**Coded sample tubes in a 96-place rack**

**Who and why**
- Biobanks store samples by the million. They need small screw-cap tubes, each with its own code, supplied in a lidded rack that serves for filling, scanning and freezing.
- Cheap consumable, 100,000 sets a year. Tubes and caps are used once.

**Must fit**
- ANSI/SLAS 1 nests: 127.76 x 85.48 mm, within 0.25 mm, with nothing overhanging.
- ANSI/SLAS 4 positions: 8 x 12 places at 9 mm pitch.
- Our decapper: its bit enters a 6.7 mm round socket and turns six ribs, 1 mm wide and 0.6 mm high.
- Code scanners that read all tubes from below through the rack. The code is 3 mm square and must not rub on the bench.

**Tubes**
- Hold 0.5 ml and let it freeze without pushing on the cap.
- Mouth at least 6 mm clear, for multichannel pipettes.
- Cap on or off in at most two turns, with one hand or by machine. The tube must not turn in the rack at 70 N mm.
- A tube dropped in any way round finds its seat.
- No leak through freezing and thawing.

**Rack and lid**
- Closed height at most 42 mm; empty set at most 160 g.
- Contents visible with the lid shut.
- Shut and turned over, every tube stays in its place.
- The locked lid holds a 50 N upward pull at its front edge, yet a gloved thumb unlocks it with at most 20 N and without a jerk.
- Open, the lid stays with its rack, needs no holding and leaves all tubes free from above.
- Closed racks stack without sliding.

**Environment**
- Storage in nitrogen vapour, down to -196 °C. Racks warm up before they are opened.
- Outside wiped with 70% ethanol.
- Medical-grade material wherever the sample can touch.

The designer's answer:

**What the brief comes down to**

- At 9 mm pitch, tube and cap get about 8.6 mm, which leaves 0.4 mm between neighbours.
- 0.5 ml of water becomes 0.5/0.917 = 0.545 ml of ice.
- 100,000 sets mean 9.6 million tubes and caps a year. Every piece is injection moulded, and the small ones come from many-cavity moulds.

**Getting 0.5 ml and a wide mouth into 9 mm**

1. *Thread inside the tube.* With an outside thread, each side needs 0.9 mm of cap wall, 0.35 mm of thread and 0.6 mm of neck. That leaves a 4.9 mm mouth, which misses the 6 mm target. An inside thread of 7.2 mm with 0.3 mm ridges leaves 6.6 mm.
2. *Two starts.* The plug has 5.15 mm of thread to clear. At 1.75 mm pitch, one start would take 2.9 turns. Two starts, with 3.5 mm lead, take 1.5.
3. *Hollow plug.* The tube holds 0.54 ml up to the plug's tip, which is not enough for the ice. A hollow in the tip, 4.6 mm wide and 3 mm deep, adds 0.05 ml.
4. *Soft seal on the rim.* A 1.2 mm TPE ring under the head is squeezed 0.25 mm, or 21%. The grooves run on 0.2 mm and then stop an overtightened cap. The lead angle is about 9°, so the thread holds itself at friction above about 0.16.

**A foot that finds its seat and then will not turn**

5. *Keys and ribs.* Each cell has four pointed keys, 6.6 mm apart, and each tube has eight pointed ribs. Four ribs would need up to 45° of turn to drop in; eight need 22.5°. The points slope at 55°, so the tube's weight turns it.
6. *Two longer ribs.* If all ribs were equal, opposite ribs could land on keys together and balance there. Two neighbouring ribs are 1 mm longer. Whenever ribs stand on keys, exactly one of the long pair does, so it touches first and alone.
7. *Torque.* 70 N mm on four keys at 3.6 mm radius is 4.9 N each. On about 0.34 mm² of flank that is 14 MPa, about half of PP's yield. The tube turns about 8° before it bears.
8. *Height.* The tube's 45° shoulder sits on the keys, which also centre it. The code face then stands 2.1 mm above the bench.

**A code that cannot fall off**

9. A label or glued disc could come loose at -196 °C. A black PP foot is moulded onto the clear PP tube instead: it fuses, shrinks at the same rate and covers the tube's gate mark. Its flat face, about 5 mm across, takes the lasered code.

**Keeping the lid on without fighting it open**

10. *Hinge rather than loose lid.* The lid has to stay with its rack. Its ears snap over pins at the rear, 11.2 mm up, and have a radius of 6.55 mm. The ledge that carries the lid is 15 mm high at the front. Kept at that height all round, it would push the pins to 21.8 mm, above the 17.7 mm deck. So it sweeps down to 4.4 mm at the rear.
11. *Sliding hooks rather than snap clips.* A clip that is simply pulled open has to hold 50 N, so it takes more than 50 N to open, and then it jerks. A slider hooks under the deck and is moved sideways.
12. *One latch at each end.* At the front there are 6.9 mm between caps and base edge, and a latch with its pocket wall takes 7.5 mm. The ends offer 10 mm.
13. *Hook load.* The pull acts 78.4 mm from the pins and the hooks 56.2 mm: 50 x 78.4/56.2 = 70 N, or 35 N each. Pulled at its corner, the lid may load one hook with 35 + 50/2 = 60 N. That would bring a 2 mm thick tongue to 34 MPa, past PP's yield of roughly 30 MPa, so the tongue is 6 x 3 mm. At 35 N, bending gives 35 x 2.24/9 = 9 MPa, tension 2 MPa and the hook's sideways offset 1 MPa, about 12 MPa together. The deck's lip is 1.6 mm thick and ribbed, and sees about 16 MPa.
14. *Detent.* Each latch has two springy wings, whose pips climb 0.3 mm cams over a 5.5 mm stroke. Ribs in the pocket stop the latch's spine, so the wings take no thumb force at the ends.
15. *Standing open.* The lid's weight passes over the pins at a little over 60° (estimate). At 100° its rear wall butts against the rack.

**Materials**

- Lid: PC, for clarity, stiffness and toughness in the cold.
- Rack and latches: PP, cheap and resistant to ethanol. The rack's PP is clear: a white rack would hide the tubes below 17.7 mm, and with them most of the sample.
- Tube, code base and cap: medical PP. Seal: a medical TPE that bonds to PP.

**What moulding asks of each piece**

- Rack: open grid with 0.75 mm walls just below the cells' flared mouths and 0.5° draft; 1.3 mm skirt; end slides form the hollow pins.
- Lid: 1.3 mm wall, 1° draft; end slides form the ears' notches; the latch slots are cored through the pockets.
- Latch: a plain two-plate mould. The shape is symmetric, so one part serves both ends.
- Tube: unscrewing core, gate at the tip.
- Code base: second shot on the tube, gated on a flat at its side, off the code.
- Cap: cored from both ends to keep walls even; split jaws form the thread.
- Seal: second shot on the cap, parted away from the sealing face.

No parts are bought in.

**Assembly**

1. Mould code bases onto tubes and seals onto caps.
2. Laser and verify the codes.
3. Screw the caps in.
4. Drop 96 tubes into the rack.
5. Snap the lid onto its pins and shut it.
6. Press the latches down into their pockets in the unlocked position, where the deck's slot is wide enough for the hook, then slide them to lock.
7. Scan and pack.

**Check against the brief**

- Footprint and positions: met in nominal size with the lid shut. Open, the lid stands out about 35 mm behind the base, so there the limit on overhang is missed. The buyer must say whether the lid may be taken off for work in the nests. The latch ridges reach 63.2 mm from the centre, inside the base's 63.88 mm. The 0.25 mm tolerance is to be measured on mouldings.
- Decapper socket: 6.7 mm with six 1 x 0.6 mm ribs near the top. Draft narrows it to 6.6 mm at the floor and widens the ribs to 1.1 mm, so the bit's fit is to be tested.
- Code: met in size and clearance; scanning is to be tested. The flat face holds a 3 mm square and stands 2.1 mm clear of the bench. In a stack it is only 0.1 mm clear of the lid below.
- Frozen 0.5 ml: the ice has room, 0.59 ml against 0.545 ml. But it squeezes the trapped air to about half its volume, which pushes on the plug with about 4 N, so strictly the target is missed. More room lessens this push but can't end it: the buyer must say what is allowed.
- Mouth: met, 6.6 mm against 6 mm. Cap turns: met, 1.5 against 2. One-handed use is to be tested with the tube out of the rack: in a full one, the 0.4 mm between caps leaves fingers no room.
- Tube held at 70 N mm: it has about 8° of free turn either way, then 14 MPa on the flanks; to be tested.
- Self-seating: to be tested.
- Leak through freezing: to be tested. TPE is hard at -196 °C, so tightness there rests on the squeeze set while warm.
- Closed height: met, 38.5 mm against 42 mm. Mass: about 140 g by estimate, to be weighed.
- Cost: not worked out yet; it needs prices for moulds, resin and machine time.
- Visible contents: met for the caps and the tubes' upper ends, through the clear lid. Below 17.7 mm the tubes stand behind the clear PP of the rack; how well inner rows show there is to be tested.
- Turned over: met. The roof is 1.15 to 1.65 mm above the caps, so no tube leaves its cell.
- 50 N pull: 12 MPa in the tongue for a pull at the middle, and 12 x 60/35 = 21 MPa in one tongue for a pull at the corner, against roughly 30 MPa yield; to be tested. At the corner the deck's lip sees 16 x 60/35 = 27 MPa, close to yield, and is to be tested in clear PP.
- Thumb force: estimated at 9 to 14 N for friction of 0.2 to 0.3; to be tested. Freedom from jerks isn't shown: past the cam's ramp the force falls from about 13 N to 3.5 N within 0.5 mm. If the latch jumps, the 45° ramps must be made flatter.
- Open lid: standing without a hand is met, at 100°, held by its weight. Free tubes: met, its rear wall is over 4 mm behind the last caps. Staying with the rack isn't shown, as a pull can free it (see below).
- Stacking: to be tested. The skirt overlaps the lid below by 2 mm, of which the lid's rounded edge takes 0.8 mm. An overlap of 1 mm would leave only 0.2 mm of upright wall, and a tilted stack could drop. Stacks must still be carried level; tilting, and scanning codes 2.1 mm up, are to be tested.
- Cold and ethanol: to be tested. PP shrinks more than PC, by about 58 x 0.000035 x 215 = 0.4 mm at each hook, which leaves 0.6 mm of its 1 mm grip. The latch wings press on the PC all the time, so ethanol cracking there needs watching.
- Medical-grade contact: met by the resins chosen.

Still open: a firm upward pull takes the open lid off its pins. The force that its 4.1 mm throats hold on the 4.4 mm pins, and the strain in the ears, must be worked out before release; if the rack can drop when lifted by its lid, the throats must be narrower. The lid keeps tubes in but seals nothing. Plug and thread bore are both 7.2 mm nominal, so their running fit has to be set in the moulds.

**Two answers still to come**

In the model that follows, the open lid still overhangs the base and the ice still pushes on the plug. Both misses hold up its release until the buyer has answered.

design.py (build123d, millimetres) builds the pieces and their assembly, and ends with product, the parts list, where each made piece names the folder of its shop programs. Its other words: bodies: what moves as one, the first standing still; joins: how the copies of a body hold; joints: a tree, each at 0 in the pose drawn; after: joints that move first; holds_by: the pair that keeps a setting, or hand, or load; stops: copies that meet at the end of a range; followers: pushed along until they touch; order: each copy with the way it comes from, and how far; show: about six seconds of the product at work; comes_out: pulls right out; tube: a soft hose that may be pinched shut; limbs: a latch, tab or flap that bends as part of its piece; yearly: how many are made in a year; spec: the ratings, loads, sizes and flows of such a product; turn: leaves its place by turning; lead: screwed in along its way.

FILE: design.py
"""96 coded screw-cap tubes of 0.5 ml in an SBS rack with a hinged, latching lid."""
from math import copysign, cos, radians, sin, sqrt, tan

from build123d import *

WALL, INSIDE_R = 1.3, 0.4
DRAFT, FINE_DRAFT = 1, 0.5
SLOPE, FINE_SLOPE = tan(radians(DRAFT)), tan(radians(FINE_DRAFT))
GAP, PLAY = 0.25, 0.1  # room between rack and lid; behind a latch and over its barb
POINT = 55  # slope of the chisel points on keys, ribs and splines
OVERRUN, NEAR = 10, 0.05  # a cut runs on past the piece; edges are picked within NEAR

# Rack
BASE_L, BASE_W, BASE_R = 127.76, 85.48, 3.18  # ANSI/SLAS 1 footprint
COLUMNS, ROWS, PITCH = 12, 8, 9  # ANSI/SLAS 4, 96 places
DECK_Z, LEDGE_Z, FLANGE_Z = 17.7, 15, 4.4
SWEEP_Y, SWEEP_R = (-2, 30), (80, 30)  # where the ledge falls to the rear flange
BAND_WAIST, BAND_R, BAND_STEP, BASE_STEP = 34, 220, 0.5, 0.1  # sunken band round the middle
GRID_Z, GRID_WALL, POST_D = 2, 0.75, 2.4  # in a stack, the skirt overlaps the lid below by the grid's height
CELL_FLARE, CELL_FLARE_H = 20, 0.6  # angle and depth of each cell's lead-in
POST_Z, KEY_W, SEAT_Z = 3.3, 0.9, 6.8  # each post rises as a pointed key, which seats the tube
KEY_R = (PITCH - POST_D) / 2
SIDE_RIB, END_RIB, END_RIB_Y = 0.8, 1.6, (0, 2 * PITCH)
PAD_D, PAD_X, PAD_Y = 4, 5 * PITCH, 3 * PITCH
PIN_Y, PIN_Z, PIN_D, PIN_BORE = 37, 11.2, 4.4, 2
LIP_T, LIP_RIB, LIP_RIB_H, LIP_RIB_X, LIP_RIB_Y = 1.6, 1.2, 4, 56.7, (-20.2, -17.2)  # the deck is thicker and ribbed over each hook

# Lid; the draft starts from its length and width at bench level
LID_L, LID_W, LID_R, LID_Z, LID_EDGE = 126.5, 84.3, 2.5, 38.5, 0.8
DECK_L, DECK_W = LID_L - 2 * (WALL + GAP), LID_W - 2 * (WALL + 2 * GAP)
A1_CUT, A1_Z = 8.3, 32.2
EAR_R, OPEN = PIN_Z - FLANGE_Z - GAP, 100
THROAT = 4.1  # the ears snap over the hollow pins
# Open, the rear wall's lower edge butts against the rack, which loads the ears across their throats
LID_BACK, DECK_BACK = LID_W / 2 - LEDGE_Z * SLOPE - PIN_Y, DECK_W / 2 - FLANGE_Z * SLOPE - PIN_Y
REAR_Z = PIN_Z + (DECK_BACK - LID_BACK * cos(radians(OPEN))) / sin(radians(OPEN))
POCKET_X, POCKET_Z, POCKET_R = 57, 20.3, 1.5
CAM_RISE, CAM_RAMP = 0.3, 45  # detent cams on the outer edge of each latch's slot
SHELF_Y, SHELF_L, SHELF_W, SHELF_T = 10.5, 6, 3.8, 1  # shelves under each slot carry the ends of the latch's rail
STOP_H = 4.5  # two ribs behind each latch stop its spine, so that the wings take no thumb's force

# Latch; x runs outward from the pocket's wall, z up from its floor
LATCH_Y, STROKE = -19.2, 5.5
LATCH_L, LATCH_H, LATCH_R, RIM_H = 24.5, 11.2, 1.5, 0.8
WING, WING_R, FACE_X, RIDGE_X, RIDGE_R, RIDGE_FOOT_R = 1.1, 0.8, 3.8, 7.3, 2, 3
TONGUE_W, TONGUE_T, TONGUE_X = 6, 3, 4.35
HOOK_H, HOOK_LEAD, BARB, BARB_H, BARB_TIP = 1.6, 0.9, 0.6, 1, 0.4  # hook and snap barb
PIP_Y, PIP_FLAT, PIP_LEAD, PRELOAD = 11, 0.5, 0.7, 0.15  # the pips press on the slot's edge, also at rest
RAIL_H = WALL - PLAY  # the latch seats on the pocket's floor, and meets a shelf only as it tilts
CORING_W, CORING_X = 2.4, 4.4  # the spine is cored from behind
NECK_X, SHANK_X, SLOT_X = PLAY + BARB, TONGUE_X - TONGUE_T, TONGUE_X + GAP
SLOT_Y, SLOT_L = LATCH_Y - STROKE / 2, LATCH_L + STROKE + 2 * GAP
KEYHOLE_ROOM = 0.8  # round the tongue, for its play and the swing of the lid

# Tube; z runs up from the code face
TUBE_Z, TUBE_H, TUBE_D, COLLAR_D, BARREL_D, BORE_D = 2.1, 26.2, 8.6, 8.45, 8.1, 6.6
TUBE_WALL, FOOT_D, TIP_D, TIP_Z, V_Z, BLEND = 0.7, 6.3, 1.8, 0.7, 2.5, 0.5  # foot and V floor
SHOULDER_Z = SEAT_Z - TUBE_Z - (KEY_R - FOOT_D / 2)  # from here the shoulder rises at 45 degrees
FOOT_RIBS, FOOT_RIB, FOOT_RIB_D, RIB_STAGGER = 8, 0.7, 7.6, 1  # pointed ribs turn the tube in between the keys
CODE_D, CODE_H, CODE_R, CODE_SEAT_D = 6.2, 1.4, 0.4, 4.4
GATE_FLAT = 0.4  # a flat on the code base sinks its gate clear of the keys
THREAD_D, THREAD_PITCH, STARTS = 7.2, 1.75, 2
LEAD = THREAD_PITCH * STARTS
MOUTH_D, PLUG_ROOM = 7.4, 0.6  # the mouth flares to lead the plug in, and runs on past its tip

# Cap; z runs up from the underside of the head
CAP_D, HEAD_H, PLUG_L, PLUG_LEAD_IN, CAP_WALL = 8.6, 6.3, 7.5, 0.4, 0.9
FLUTES, FLUTE_H, FLUTE_DEPTH, FLUTE_R, CREST_D, CREST_R = 30, 4.7, 0.15, 0.5, 8.5, 0.4
ROOT_D, GROOVE_R, GROOVE_TURNS, RUN_OUT = 6.5, 0.5, 1.6, 0.2
SOCKET_D, SOCKET_FLARE, SPLINES, SPLINE_W, SPLINE_H = 6.7, 0.25, 6, 1, 0.6  # decapper socket
CORE_D, HOLLOW_L = 4.6, 3  # the plug's tip is hollow: 0.6 ml in all, so that 0.5 ml has room to freeze
SEAL_D, SEAL_H, SQUEEZE = 8.4, 1.2, 0.25  # the rim presses into the seal, which bulges flush with the head
CAP_Z = TUBE_Z + TUBE_H + SEAL_H - SQUEEZE
COLLAR_L = PLUG_L + GAP - GROOVE_TURNS * LEAD  # plain plug above the grooves
THREAD_START = COLLAR_L - SEAL_H + SQUEEZE + RUN_OUT  # the seal is tight before the ridges reach the grooves' ends
MOUTH_L = PLUG_L - SEAL_H + SQUEEZE + PLUG_ROOM

PLACES = [((c - (COLUMNS - 1) / 2) * PITCH, (r - (ROWS - 1) / 2) * PITCH) for r in range(ROWS) for c in range(COLUMNS)]
UP = (Align.CENTER, Align.CENTER, Align.MIN)


def drafted(outline, z, rise, angle):
    """A flat outline run from height z by rise, narrowing on its way (widening, if the angle is negative)."""
    with BuildPart() as prism:
        extrude(outline.sketch.moved(Pos(Z=z)), amount=abs(rise), dir=(0, 0, rise))
        sides = prism.faces().filter_by(lambda face: abs(face.normal_at().Z) < 0.5)
        draft(sides, Plane((0, 0, z), z_dir=(0, 0, rise)), angle)
    return prism.part


def pointed_rib(width, length, r, z, reach):
    """A rib that reaches outward from radius r and runs from height z by length (downward, if negative).

    Its end at z is a chisel point, whose edge rises outward at 45 degrees.
    """
    point, root = copysign(width / 2 * tan(radians(POINT)), length), width / 2 + abs(length) * SLOPE
    with BuildPart() as rib:
        with BuildSketch(Plane((r, 0, z), x_dir=(0, 1, 0), z_dir=(1, 0, -SLOPE))):
            Polygon((0, 0), (width / 2, point), (root, length), (-root, length), (-width / 2, point), align=None)
        extrude(amount=reach * sqrt(2), dir=(1, 0, 1))
    return rib.part


def banded_block(length, width, height, corner, step, inset, top_step=0, edge=INSIDE_R, spread=0):
    """A drafted block with the waisted band sunk into it; with an inset, the room inside its wall."""
    with BuildSketch() as band:
        Rectangle(length / 2, width + OVERRUN)
        with GridLocations(BAND_WAIST + 2 * BAND_R, 0, 2, 1):
            Circle(BAND_R - inset - spread, mode=Mode.SUBTRACT)
    with BuildPart() as middle:
        with BuildSketch():
            Rectangle(length / 2, width - 2 * (inset + step))
        extrude(amount=height - inset - top_step, taper=DRAFT)
        fillet(middle.edges().filter_by(Axis.X).group_by(Axis.Z)[-1], edge)
    with BuildPart() as block:
        with BuildSketch():
            RectangleRounded(length - 2 * inset, width - 2 * inset, max(corner - inset, LID_EDGE))
        extrude(amount=height - inset, taper=DRAFT)
        fillet(block.edges().group_by(Axis.Z)[-1], edge)
        add(drafted(band, height, -height, DRAFT), mode=Mode.SUBTRACT)
        add(middle.part)
    return block.part


def under_ledge(front=LEDGE_Z, rear=FLANGE_Z):
    """All that lies below the swept line on which rack and lid meet."""
    bends = [(SWEEP_Y[0], front), (SWEEP_Y[1], rear)]
    with BuildPart() as under:
        with BuildSketch(Plane.YZ) as side:
            Polygon((-BASE_W, -BASE_W), (BASE_W, -BASE_W), (BASE_W, rear), *bends[::-1], (-BASE_W, front), align=None)
            for bend, radius in zip(bends, SWEEP_R):
                fillet(side.vertices().sort_by_distance((*bend, 0))[0], radius)
        extrude(amount=BASE_L, both=True)
    return under.part


def rack_form(inset=0):
    """Skirt and deck as one solid."""
    with BuildPart() as form:
        add(banded_block(BASE_L, BASE_W, DECK_Z, BASE_R, BASE_STEP, inset))
        add(under_ledge(LEDGE_Z - inset, FLANGE_Z - inset), mode=Mode.INTERSECT)
        add(banded_block(DECK_L, DECK_W, DECK_Z, LID_R - WALL, BAND_STEP, inset, spread=WALL + GAP))  # the lid's band nests in it
    return form.part


def rack_hollow():
    """The room under the rack, between skirt, ribs and grid."""
    root = 2 * (DECK_Z - GRID_Z) * FINE_SLOPE
    with BuildSketch() as ribs:
        Rectangle(COLUMNS * PITCH + SIDE_RIB + root, ROWS * PITCH + SIDE_RIB + root)
        with GridLocations(2 * PITCH, 0, COLUMNS // 2 + 1, 1):
            Rectangle(SIDE_RIB + root, BASE_W)
        with Locations(*[(0, y) for y in END_RIB_Y]):
            Rectangle(BASE_L, END_RIB + root)
    with BuildSketch() as lip_rib:
        Rectangle(2 * LIP_RIB_X, LIP_RIB)
    with BuildPart() as hollow:
        add(rack_form(WALL))
        add(drafted(ribs, DECK_Z, GRID_Z - DECK_Z, FINE_DRAFT), mode=Mode.SUBTRACT)
        with BuildSketch(Plane.XY.offset(DECK_Z)), Locations((0, LATCH_Y)):
            Rectangle(DECK_L, 2 * TONGUE_W)
        extrude(amount=-LIP_T, mode=Mode.SUBTRACT)
        with Locations(*[(0, y) for y in LIP_RIB_Y]):
            add(drafted(lip_rib, DECK_Z - WALL, -LIP_RIB_H, FINE_DRAFT), mode=Mode.SUBTRACT)
        with BuildSketch():  # the skirt stacks over the lid of another rack
            RectangleRounded(LID_L, LID_W, LID_R)
            offset(amount=GAP - (LID_Z - GRID_Z) * SLOPE)
        extrude(amount=GRID_Z, taper=DRAFT)
    return hollow.part


def make_rack():
    with BuildSketch() as square:
        Rectangle(PITCH - GRID_WALL, PITCH - GRID_WALL)
    with BuildSketch() as throat:
        offset(square.sketch, -CELL_FLARE_H * FINE_SLOPE, kind=Kind.INTERSECTION)
    with BuildPart() as post:  # round at its foot, and a pointed key above
        Box(PITCH, PITCH, POST_Z, align=UP)
        add(pointed_rib(KEY_W, -SEAT_Z, KEY_R - GAP, SEAT_Z - GAP, POST_D / 2))
        with Locations((PITCH / 2, 0)):
            Cone(POST_D / 2 + SEAT_Z * SLOPE, POST_D / 2 - SEAT_Z * SLOPE, 2 * SEAT_Z, align=UP, mode=Mode.INTERSECT)
    with BuildPart() as nest:  # a square cell with a post in the middle of each wall
        add(drafted(square, DECK_Z, GRID_Z - DECK_Z, FINE_DRAFT))
        add(drafted(throat, DECK_Z - CELL_FLARE_H, CELL_FLARE_H, -CELL_FLARE))
        with PolarLocations(0, 4):
            add(post.part, mode=Mode.SUBTRACT)
    with BuildSketch() as keyhole:  # the tongue's slot, widened at the front to pass its hook
        outer = TONGUE_X + KEYHOLE_ROOM
        for inner, length, y in (SHANK_X - GAP, TONGUE_W + STROKE, SLOT_Y), (PLAY - KEYHOLE_ROOM, TONGUE_W, LATCH_Y - STROKE):
            with Locations((POCKET_X + inner, y)):
                Rectangle(outer - inner, length + 2 * KEYHOLE_ROOM, align=(Align.MIN, Align.CENTER))
        fillet(keyhole.vertices().sort_by_distance((POCKET_X + SHANK_X, SLOT_Y, 0))[0], KEYHOLE_ROOM)
    with BuildPart() as keyholes:
        add(drafted(keyhole, DECK_Z, LEDGE_Z - WALL - GAP - DECK_Z, DRAFT))
        mirror(about=Plane.YZ)
    with BuildPart() as pins:  # hollow hinge pins, flush with the lid's ears
        with BuildSketch(Plane.YZ.offset(LID_L / 2 - PIN_Z * SLOPE)), Locations((PIN_Y, PIN_Z)):
            Circle(PIN_D / 2)
            Circle(PIN_BORE / 2, mode=Mode.SUBTRACT)
        extrude(amount=-2 * WALL)
        chamfer(pins.edges().group_by(Axis.X)[-1], GAP)
        mirror(about=Plane.YZ)
    with BuildPart() as rack:
        add([rack_form(), pins.part])
        add([rack_hollow(), keyholes.part], mode=Mode.SUBTRACT)
        with Locations(*PLACES):
            add(nest.part, mode=Mode.SUBTRACT)
        with BuildSketch(Plane.XY.offset(GRID_Z)):  # a round pad for the rack's code by A1, a square one opposite
            with Locations((-PAD_X, PAD_Y)):
                Circle(PAD_D / 2)
            with Locations((PAD_X, -PAD_Y)):
                Rectangle(PAD_D, PAD_D, rotation=45)
        extrude(amount=WALL, taper=DRAFT)
    return rack.part


def lid_form(inset=0):
    """The lid as one solid, with the cut corner that marks A1, and the pockets for the latches."""
    with BuildSketch() as recess, Locations((POCKET_X - inset, SLOT_Y)):
        Rectangle(OVERRUN, SLOT_L + 2 * inset, align=(Align.MIN, Align.CENTER))
    with BuildPart() as pockets:
        add(drafted(recess, POCKET_Z - inset, LID_Z, -DRAFT))
        fillet(pockets.edges().group_by(Axis.Z)[0].filter_by(Axis.X), POCKET_R + inset)
        mirror(about=Plane.YZ)
    with BuildSketch() as corner, Locations((A1_Z * SLOPE - LID_L / 2, LID_W / 2 - A1_Z * SLOPE)):
        RegularPolygon(A1_CUT + inset / cos(radians(45)), 4)
    with BuildPart() as form:
        add(banded_block(LID_L, LID_W, LID_Z, LID_R, BAND_STEP, inset, BAND_STEP, INSIDE_R if inset else LID_EDGE))
        add([pockets.part, drafted(corner, A1_Z - inset, LID_Z, -DRAFT)], mode=Mode.SUBTRACT)
    return form.part


def ear_notch():
    """The bearing of an ear, with its throat and lead-in, open to the rear."""
    with BuildSketch(Plane.YZ) as notch, Locations((PIN_Y, PIN_Z)):
        Circle((PIN_D + GAP) / 2)
        Polygon((0, -THROAT / 2), (PIN_D / 2, -THROAT / 2), (EAR_R, -EAR_R / 2),
                (EAR_R, EAR_R / 2), (PIN_D / 2, THROAT / 2), (0, THROAT / 2), align=None)
    return notch.sketch


def make_lid():
    with BuildPart() as lid:
        add(lid_form())
        add(lid_form(WALL), mode=Mode.SUBTRACT)
        add(under_ledge(rear=FLANGE_Z + GAP), mode=Mode.SUBTRACT)
        with BuildSketch(), Locations((0, LID_W / 2)):
            Rectangle(LID_L - 2 * WALL, 4 * LID_R)
        extrude(amount=REAR_Z, taper=DRAFT, mode=Mode.SUBTRACT)
        with BuildSketch(Plane.YZ), Locations((PIN_Y, PIN_Z)):  # the ears are round about the pins
            Rectangle(PIN_Z, PIN_Z, align=(Align.MIN, Align.MAX))
            Circle(EAR_R, mode=Mode.SUBTRACT)
        extrude(amount=LID_L, both=True, mode=Mode.SUBTRACT)
        extrude(ear_notch(), amount=LID_L, both=True, mode=Mode.SUBTRACT)
        with BuildSketch(Plane.XY.offset(POCKET_Z - WALL)):  # the skirt beside each slot springs out to pass hook and barb
            with Locations((POCKET_X + NECK_X, SLOT_Y)):
                Rectangle(SLOT_X - NECK_X, SLOT_L, align=(Align.MIN, Align.CENTER))
            with Locations((POCKET_X + SLOT_X, SLOT_Y)), GridLocations(0, 2 * PIP_Y, 1, 2):  # a cam fills the way between a pip's two rests
                Trapezoid(STROKE - PIP_FLAT, CAM_RISE, CAM_RAMP, rotation=90, align=(Align.CENTER, Align.MIN), mode=Mode.SUBTRACT)
            mirror(about=Plane.YZ)
        extrude(amount=WALL + POCKET_R, dir=(0, 0, 1), mode=Mode.SUBTRACT)
        with BuildSketch(Plane.XY.offset(POCKET_Z - WALL)):  # on its shelves the latch can't cock under a thumb
            with Locations((POCKET_X + NECK_X - SHELF_T, SLOT_Y)), GridLocations(0, 2 * SHELF_Y, 1, 2):
                Rectangle(SHELF_W, SHELF_L, align=(Align.MIN, Align.CENTER))
            mirror(about=Plane.YZ)
        extrude(amount=SHELF_T, dir=(0, 0, -1), taper=DRAFT)
        with BuildSketch(Plane.XY.offset(POCKET_Z)):
            with Locations((POCKET_X, SLOT_Y)), GridLocations(0, TONGUE_W + STROKE + WALL, 1, 2):
                Rectangle(2 * NECK_X, WALL)
            mirror(about=Plane.YZ)
        extrude(amount=STOP_H, dir=(0, 0, 1), taper=FINE_DRAFT)
    return lid.part


def make_latch():
    back, half, pip_h = FACE_X - WING, TONGUE_W / 2, SLOT_X + PRELOAD - FACE_X
    barb_z, hook_z = -WALL - PLAY, DECK_Z - LIP_T - GAP - POCKET_Z
    with BuildPart() as pip:
        with BuildSketch(), Locations((FACE_X, 0)):
            Trapezoid(PIP_FLAT + 2 * pip_h / tan(radians(CAM_RAMP)), pip_h, CAM_RAMP, rotation=-90, align=(Align.CENTER, Align.MIN))
        extrude(amount=-RAIL_H)
        with BuildSketch(Plane.XZ), Locations((FACE_X + pip_h, -WALL)):  # lead-in, for snapping the latch into its slot
            RegularPolygon(PIP_LEAD, 4)
        extrude(amount=half, both=True, mode=Mode.SUBTRACT)
    with BuildPart() as latch:
        with BuildSketch() as plan:  # thumb ridge, spine and two springy wings
            Polygon((back, -LATCH_L / 2), (FACE_X, -LATCH_L / 2), (FACE_X, -half), (RIDGE_X, 0), (FACE_X, half),
                    (FACE_X, LATCH_L / 2), (back, LATCH_L / 2), align=None)
            fillet(plan.vertices().sort_by(Axis.X)[-1], RIDGE_R)
            fillet([v for v in plan.vertices() if abs(abs(v.Y) - half) < NEAR], RIDGE_FOOT_R)
            with Locations((PLAY, 0)):
                Rectangle(back, TONGUE_W, align=(Align.MIN, Align.CENTER))
            fillet([v for v in plan.vertices() if abs(v.X - back) < NEAR and abs(abs(v.Y) - half) < NEAR], WING_R)
        extrude(amount=LATCH_H)
        fillet([e for e in latch.edges().filter_by(Axis.X).group_by(Axis.Z)[-1] if abs(e.center().Y) > PIP_Y], LATCH_R)
        with BuildSketch(Plane.YZ.offset(back)), Locations((0, (LATCH_H + GAP) / 2)):  # a rim behind each end
            RectangleRounded(LATCH_L, LATCH_H - GAP, LATCH_R)
            Rectangle(LATCH_L - 2 * WING, LATCH_H, mode=Mode.SUBTRACT)
        extrude(amount=RIM_H, dir=(-1, 0, 0))
        with BuildSketch():  # the wings reach down into the slot as a rail, with a pip at each end
            add(plan.sketch)
            with Locations((NECK_X, 0)):
                Rectangle(TONGUE_X - NECK_X, LATCH_L, align=(Align.MIN, Align.CENTER), mode=Mode.INTERSECT)
        extrude(amount=-RAIL_H)
        with GridLocations(0, 2 * PIP_Y, 1, 2):
            add(pip.part)
        with BuildSketch(Plane.XZ):  # neck, snap barb, shank, and the hook that goes under the deck
            Polygon((TONGUE_X, 0), (NECK_X, 0), (NECK_X, barb_z), (PLAY, barb_z), (PLAY, barb_z - BARB_TIP), (NECK_X, barb_z - BARB_H),
                    (SHANK_X, barb_z - BARB_H), (SHANK_X, hook_z), (PLAY, hook_z), (PLAY, hook_z - HOOK_H + HOOK_LEAD),
                    (NECK_X, hook_z - HOOK_H), (TONGUE_X, hook_z - HOOK_H), align=None)
        extrude(amount=half, both=True)
        chamfer([e for e in latch.edges().filter_by(Axis.X) if abs(e.center().Z - hook_z) < NEAR], HOOK_H / 3)
        with BuildSketch(Plane.YZ), Locations((0, LATCH_H / 2)):
            RectangleRounded(CORING_W, LATCH_H - 2 * WING, INSIDE_R)
        extrude(amount=CORING_X, taper=DRAFT, mode=Mode.SUBTRACT)
    return latch.part


def make_tube():
    mouth_z, floor_z, rib_r = TUBE_H - MOUTH_L, TIP_Z + TUBE_WALL, CODE_D / 2 - PLAY
    narrowing = (mouth_z - SHOULDER_Z) * FINE_SLOPE
    barrel_r, bore_r, well_r = BARREL_D / 2 - narrowing, BORE_D / 2 - narrowing, FOOT_D / 2 - TUBE_WALL
    well_z = SHOULDER_Z + TUBE_WALL * tan(radians(45 / 2))
    with BuildPart() as tube:
        with BuildSketch(Plane.XZ) as wall:  # tip, foot, shoulder, barrel and collar; then mouth, bore and V floor
            Polygon((0, TIP_Z), (TIP_D / 2, TIP_Z), (CODE_SEAT_D / 2, CODE_H), (CODE_D / 2, CODE_H), (FOOT_D / 2, SHOULDER_Z),
                    (barrel_r, SHOULDER_Z + barrel_r - FOOT_D / 2), (BARREL_D / 2, mouth_z - 2 * TUBE_WALL),
                    (COLLAR_D / 2, mouth_z - GAP), (TUBE_D / 2, TUBE_H),
                    (MOUTH_D / 2, TUBE_H), (THREAD_D / 2, TUBE_H - THREAD_START), (THREAD_D / 2, mouth_z), (BORE_D / 2, mouth_z - GAP),
                    (bore_r, well_z + bore_r - well_r), (well_r, well_z), (CODE_D / 2 - TUBE_WALL, V_Z),
                    ((TIP_D - TUBE_WALL) / 2, floor_z), (0, floor_z), align=None)
            fillet([v for v in wall.vertices() if CODE_H + NEAR < v.Y < TUBE_H / 2], BLEND)
        revolve(axis=Axis.Z)
        for n in range(FOOT_RIBS):  # two neighbours are longer, so that one rib alone meets a key first
            tip_z = CODE_H + (RIB_STAGGER if n > 1 else 0)
            rib = pointed_rib(FOOT_RIB, SHOULDER_Z - tip_z, rib_r, tip_z, FOOT_RIB_D / 2 - rib_r)
            add(rib.rotate(Axis.Z, (n + 0.5) * 360 / FOOT_RIBS))
    return tube.part


def make_code_base():
    """The black second shot round the tube's tip; its flat face takes the lasered code."""
    with BuildPart() as base:
        Cone(CODE_D / 2 - CODE_H * SLOPE, CODE_D / 2, CODE_H, align=UP)
        split(bisect_by=Plane.YZ.offset(CODE_D / 2 - GATE_FLAT), keep=Keep.BOTTOM)
        fillet(base.edges().group_by(Axis.Z)[0], CODE_R)
        with Locations((0, 0, TIP_Z)):
            Cone(TIP_D / 2, CODE_SEAT_D / 2, CODE_H - TIP_Z, align=UP, mode=Mode.SUBTRACT)
    return base.part


def make_cap():
    with BuildSketch() as grip:  # fine, rounded flutes
        Circle(CREST_D / 2)
        with PolarLocations(CAP_D / 2 + FLUTE_R - FLUTE_DEPTH, FLUTES):
            Circle(FLUTE_R, mode=Mode.SUBTRACT)
        fillet(grip.vertices(), CREST_R)
    with BuildPart() as socket:  # a flared mouth and pointed splines lead the driver in
        with Locations((0, 0, CAP_WALL)):
            Cone(SOCKET_D / 2 - HEAD_H * FINE_SLOPE, SOCKET_D / 2, HEAD_H - CAP_WALL, align=UP)
        with Locations((0, 0, HEAD_H - 4 * SOCKET_FLARE)):
            Cone(SOCKET_D / 2 - SOCKET_FLARE, SOCKET_D / 2 + SOCKET_FLARE, 4 * SOCKET_FLARE, align=UP)
        with PolarLocations(0, SPLINES):
            add(pointed_rib(SPLINE_W, -HEAD_H, SOCKET_D / 2 - SPLINE_H, HEAD_H - 2 * SPLINE_H, SPLINE_H + NEAR), mode=Mode.SUBTRACT)
    with BuildPart() as groove:  # one start of the round thread, which shows through the tube
        with BuildLine():
            helix = Helix(LEAD, GROOVE_TURNS * LEAD, ROOT_D / 2 + GROOVE_R, center=(0, 0, -PLUG_L - GAP))
        with BuildSketch(Plane.XZ.shift_origin(helix @ 0)):
            Circle(GROOVE_R)
        sweep(is_frenet=True)
    with BuildPart() as cap:
        Cone(CAP_D / 2, CAP_D / 2 - (HEAD_H - FLUTE_H) * FINE_SLOPE, HEAD_H - FLUTE_H, align=UP)
        add(drafted(grip, HEAD_H - FLUTE_H, FLUTE_H, FINE_DRAFT))
        with Locations((0, 0, -PLUG_L)):
            Cylinder(THREAD_D / 2, PLUG_L, align=UP)
        chamfer(cap.edges().group_by(Axis.Z)[0], PLUG_LEAD_IN)
        with PolarLocations(0, STARTS, -360 * GROOVE_TURNS):  # the grooves end on the mould's parting
            add(groove.part, mode=Mode.SUBTRACT)
        add(socket.part, mode=Mode.SUBTRACT)
        with Locations((0, 0, HOLLOW_L + CAP_WALL - PLUG_L)):
            Cone(CORE_D / 2 - PLUG_L * FINE_SLOPE, CORE_D / 2, PLUG_L - HOLLOW_L, align=UP, mode=Mode.SUBTRACT)
        with Locations((0, 0, -PLUG_L)):
            Cone(CORE_D / 2, CORE_D / 2 - HOLLOW_L * SLOPE, HOLLOW_L, align=UP, mode=Mode.SUBTRACT)
        fillet([e for e in cap.edges().filter_by(GeomType.CIRCLE) if abs(e.radius - CORE_D / 2) < GAP and e.center().Z > NEAR - PLUG_L], INSIDE_R)
    return cap.part


def make_seal():
    """The soft second shot under the cap's head."""
    with BuildPart() as seal:
        with BuildSketch():
            Circle(SEAL_D / 2)
            Circle(THREAD_D / 2, mode=Mode.SUBTRACT)
        extrude(amount=-SEAL_H)
    return seal.part


if __name__ == "__main__":
    rack, lid, latch = make_rack(), make_lid(), make_latch()
    tube, code_base, cap, seal = make_tube(), make_code_base(), make_cap(), make_seal()
    assembly = Compound(children=[
        Location() * rack,  # Rack-1
        Location() * lid,  # Lid-1
        Location((-POCKET_X, LATCH_Y, POCKET_Z), (0, 0, 180)) * latch,  # Latch-1
        Location((POCKET_X, LATCH_Y, POCKET_Z)) * latch,  # Latch-2
        *[Location((x, y, TUBE_Z)) * tube for x, y in PLACES],  # Tube
        *[Location((x, y, TUBE_Z)) * code_base for x, y in PLACES],  # Code base
        *[Location((x, y, CAP_Z)) * cap for x, y in PLACES],  # Cap
        *[Location((x, y, CAP_Z)) * seal for x, y in PLACES],  # Seal
    ])

NUMBERS = range(1, len(PLACES) + 1)
H1 = PLACES[0]
LATCHES = [("left latch", "Latch-1", -1), ("right latch", "Latch-2", 1)]
WINGS = [(f"{name} wing {n}", copy, side, end) for name, copy, side in LATCHES for n, end in ((1, 1), (2, -1))]
WING_ROOT = TONGUE_W / 2 + WING_R
UNLOCKED = {name: STROKE for name, _, _ in LATCHES}
HINGE = {"at": [0, PIN_Y, PIN_Z], "axis": [-1, 0, 0]}
UNSCREW, LIFT, WING_BEND = 720, 20, 5
THREAD = {"d": THREAD_D, "pitch": THREAD_PITCH, "starts": STARTS}
TUBE_THREAD = {"male": False, **THREAD, "from": [0, 0, TUBE_H - THREAD_START], "to": [0, 0, TUBE_H - MOUTH_L]}
CAP_THREAD = {"male": True, **THREAD, "from": [0, 0, -COLLAR_L], "to": [0, 0, -PLUG_L]}

# Handling; forces in N, torques in N mm
DETENT = [(0, 4), (CAM_RISE, 13), (0.8, 3.5), (STROKE - 0.8, 3.5), (STROKE - CAM_RISE, -1), (STROKE, 0)]
HAND = 50  # a thumb on a latch, or a pull on the locked lid
LID_WEIGHT = [(0, 0.15), (30, 0.1), (63, 0), (OPEN, -0.1)]
LID_GRIP = [0, LEDGE_Z * SLOPE + BAND_STEP - LID_W / 2, POCKET_Z]
CAP_GRIP, TUBE_GRIP = [*H1, CAP_Z + HEAD_H / 2], [*H1, TUBE_Z + TUBE_H - MOUTH_L]
SEAL_TURN = round(360 * SQUEEZE / LEAD)
THREAD_AND_SEAL = [["Cap-1", "Tube-1"], ["Seal-1", "Tube-1"]]


def act(name, joint, grip, at, by, curve):
    """One move of the hand, from the first point of its curve to the last, with the rack held."""
    return {"act": name, "joint": joint, "from": curve[0][0], "to": curve[-1][0], "grip": grip, "at": at,
            "hold": "Rack-1", "by": by, "curve": curve, "source": "worked"}


def latch_acts(word, flank, curve):
    """A thumb on one flank of each ridge."""
    x, y = POCKET_X + (FACE_X + RIDGE_X) / 2, LATCH_Y + flank * TONGUE_W / 4
    return [act(f"{word} {name}", name, copy, [side * x, y, POCKET_Z + LATCH_H / 2],
                [[copy, "Lid-1"], *[wing for wing, of, _, _ in WINGS if of == copy]], curve) for name, copy, side in LATCHES]


ACTS = [
    {"act": "lift", "mate": "SBS nest", "grip": "Rack-1", "at": [0, -BASE_W / 2, LEDGE_Z / 2], "from": 0, "to": LIFT,
     "by": [], "curve": [(0, 1.4), (LIFT, 1.4)], "source": "worked"},
    *latch_acts("unlock", 1, DETENT),
    act("open lid", "lid", "Lid-1", LID_GRIP, [], LID_WEIGHT),
    act("screw cap open", "cap", "Cap-1", CAP_GRIP, THREAD_AND_SEAL, [(0, 35), (SEAL_TURN, 3), (UNSCREW, 1)]),
    act("screw cap close", "cap", "Cap-1", CAP_GRIP, THREAD_AND_SEAL, [(UNSCREW, 1), (SEAL_TURN, 3), (0, 65)]),
    act("tube from hole", "tube", "Tube-1", TUBE_GRIP, [["Tube-1", "Rack-1"]], [(0, 0.01), (LIFT, 0.01)]),
    act("tube into hole", "tube", "Tube-1", TUBE_GRIP, [["Tube-1", "Rack-1"]], [(LIFT, -0.01), (0, -0.01)]),
    act("shut lid", "lid", "Lid-1", LID_GRIP, [], [(angle, -force) for angle, force in LID_WEIGHT[::-1]]),
    *latch_acts("lock", -1, [(STROKE - way, force) for way, force in DETENT]),
]

product = {
    "name": "96 coded screw-cap tubes in a latching SBS rack",
    "yearly": 100000,
    "pieces": {
        "Rack": {"folder": "rack", "material": "PP", "finish": "clear"},
        "Lid": {"folder": "lid", "material": "PC", "finish": "clear"},
        "Latch": {"folder": "latch", "material": "PP", "finish": "#f5cf00 plastic"},
        "Tube": {"folder": "tube", "material": "PP medical", "finish": "clear", "threads": [TUBE_THREAD]},
        "Code base": {"folder": "code_base", "material": "PP medical", "finish": "black plastic"},
        "Cap": {"folder": "cap", "material": "PP medical", "finish": "#f5cf00 plastic", "threads": [CAP_THREAD]},
        "Seal": {"folder": "seal", "material": "TPE", "finish": "#ece8dc plastic"},  # a medical grade that bonds to PP
    },
    "bodies": {"rack": ["Rack-1"], "lid": ["Lid-1"], **{name: [copy] for name, copy, _ in LATCHES},
               "tube": ["Tube-1", "Code base-1"], "cap": ["Cap-1", "Seal-1"]},
    "joins": [*[[f"Code base-{n}", f"Tube-{n}", "overmould"] for n in NUMBERS],
              *[[f"Seal-{n}", f"Cap-{n}", "overmould"] for n in NUMBERS],
              *[[f"Tube-{n}", "Rack-1", "rests"] for n in NUMBERS[1:]],
              ["Lid-1", "Rack-1", "snap"], *[[copy, "Lid-1", "snap"] for _, copy, _ in LATCHES]],
    "joints": [
        {"name": "lid", "type": "hinge", "on": "rack", "moves": "lid", **HINGE,
         "range": [0, OPEN], "after": UNLOCKED, "holds_by": "hand"},  # its weight keeps it open, and it can be pulled off its pins
        *[{"name": name, "type": "slide", "on": "lid", "moves": name, "at": [side * (POCKET_X + NECK_X), LATCH_Y, POCKET_Z],
           "axis": [0, -1, 0], "range": [0, STROKE], "holds_by": [copy, "Lid-1"]} for name, copy, side in LATCHES],
        {"name": "tube", "type": "slide", "on": "rack", "moves": "tube", "at": [*H1, SEAT_Z], "axis": [0, 0, 1],
         "range": [0, LIFT], "after": {**UNLOCKED, "lid": OPEN}, "comes_out": True},
        {"name": "cap", "type": "screw", "on": "tube", "moves": "cap", "at": [*H1, CAP_Z], "axis": [0, 0, 1], "pitch": LEAD,
         "range": [0, UNSCREW], "after": {**UNLOCKED, "lid": OPEN}, "comes_out": True, "holds_by": ["Seal-1", "Tube-1"]},
    ],
    "stops": [*[{"joint": "lid", "at": at, "between": ["Lid-1", "Rack-1"]} for at in (0, OPEN)],
              *[{"joint": name, "at": at, "between": [copy, "Lid-1"]} for name, copy, _ in LATCHES for at in (0, STROKE)],
              {"joint": "tube", "at": 0, "between": ["Tube-1", "Rack-1"]}],
    "limbs": [{"name": name, "of": copy, "axis": [0, 0, end], "range": [0, WING_BEND],
               "at": [side * (POCKET_X + FACE_X - WING / 2), LATCH_Y + side * end * WING_ROOT, POCKET_Z + LATCH_H / 2],
               "box": [[0, min(end * WING_ROOT, end * LATCH_L), -2 * WALL], [RIDGE_X, max(end * WING_ROOT, end * LATCH_L), LATCH_H + 1]]}
              for name, copy, side, end in WINGS],
    "followers": [{"joint": name, "between": [name, "Lid-1"], "toward": -1} for name, copy, _, _ in WINGS],
    "order": [  # seal and code base are not put on but moulded in place
        *[{"group": f"cap {n}", "steps": [{"put": [f"Cap-{n}"]}, {"put": [f"Seal-{n}"], "from": [0, 0, -1], "travel": 10}]} for n in NUMBERS],
        *[{"group": f"tube {n}", "steps": [{"put": [f"Tube-{n}"]}, {"put": [f"Code base-{n}"], "from": [0, 0, -1], "travel": 5},
                                          {"put": [f"@cap {n}"], "from": [0, 0, 1], "travel": 10, "lead": LEAD, "at": [*place, CAP_Z]}]}
          for n, place in zip(NUMBERS, PLACES)],
        {"put": ["Rack-1"]},
        *[{"put": [f"@tube {n}" for n in NUMBERS if (n + (n - 1) // COLUMNS) % 2 == odd], "from": [0, 0, 1], "travel": LIFT}
          for odd in (1, 0)],  # every other place, then those between
        {"put": ["Lid-1"], "turn": {**HINGE, "angle": 90}, "from": [0, 0, 1], "travel": 40},
        {"put": ["Latch-1", "Latch-2"], "path": [[0, -STROKE, 0], [0, 0, 25]]},
    ],
    "show": [{"move": UNLOCKED, "seconds": 0.8}, {"move": {"lid": OPEN}, "seconds": 1.5}, {"move": {"cap": UNSCREW}, "seconds": 1.5},
             {"move": {"cap": 0}, "seconds": 1}, {"move": {"tube": LIFT}, "seconds": 1.2}],
    "spec": {
        "size": [BASE_L, BASE_W, LID_Z], "grams": 140,
        "mates": [["Rack-1", "SBS plate"], ["Rack-1", "wells 96"]],
        "wetted": ["Tube-1", "Cap-1", "Seal-1"], "meets": ["water", "ethanol"], "range_c": [-196, 100],  # in nitrogen vapour, not in the liquid
        "loads": [{"joint": "cap", "newton_metres": 0.07}, {"on": "Lid-1", "newtons": HAND, "way": [0, 0, 1], "at": LID_GRIP},
                  *[{"joint": name, "newtons": HAND} for name in UNLOCKED]],
        "acts": ACTS,
    },
}
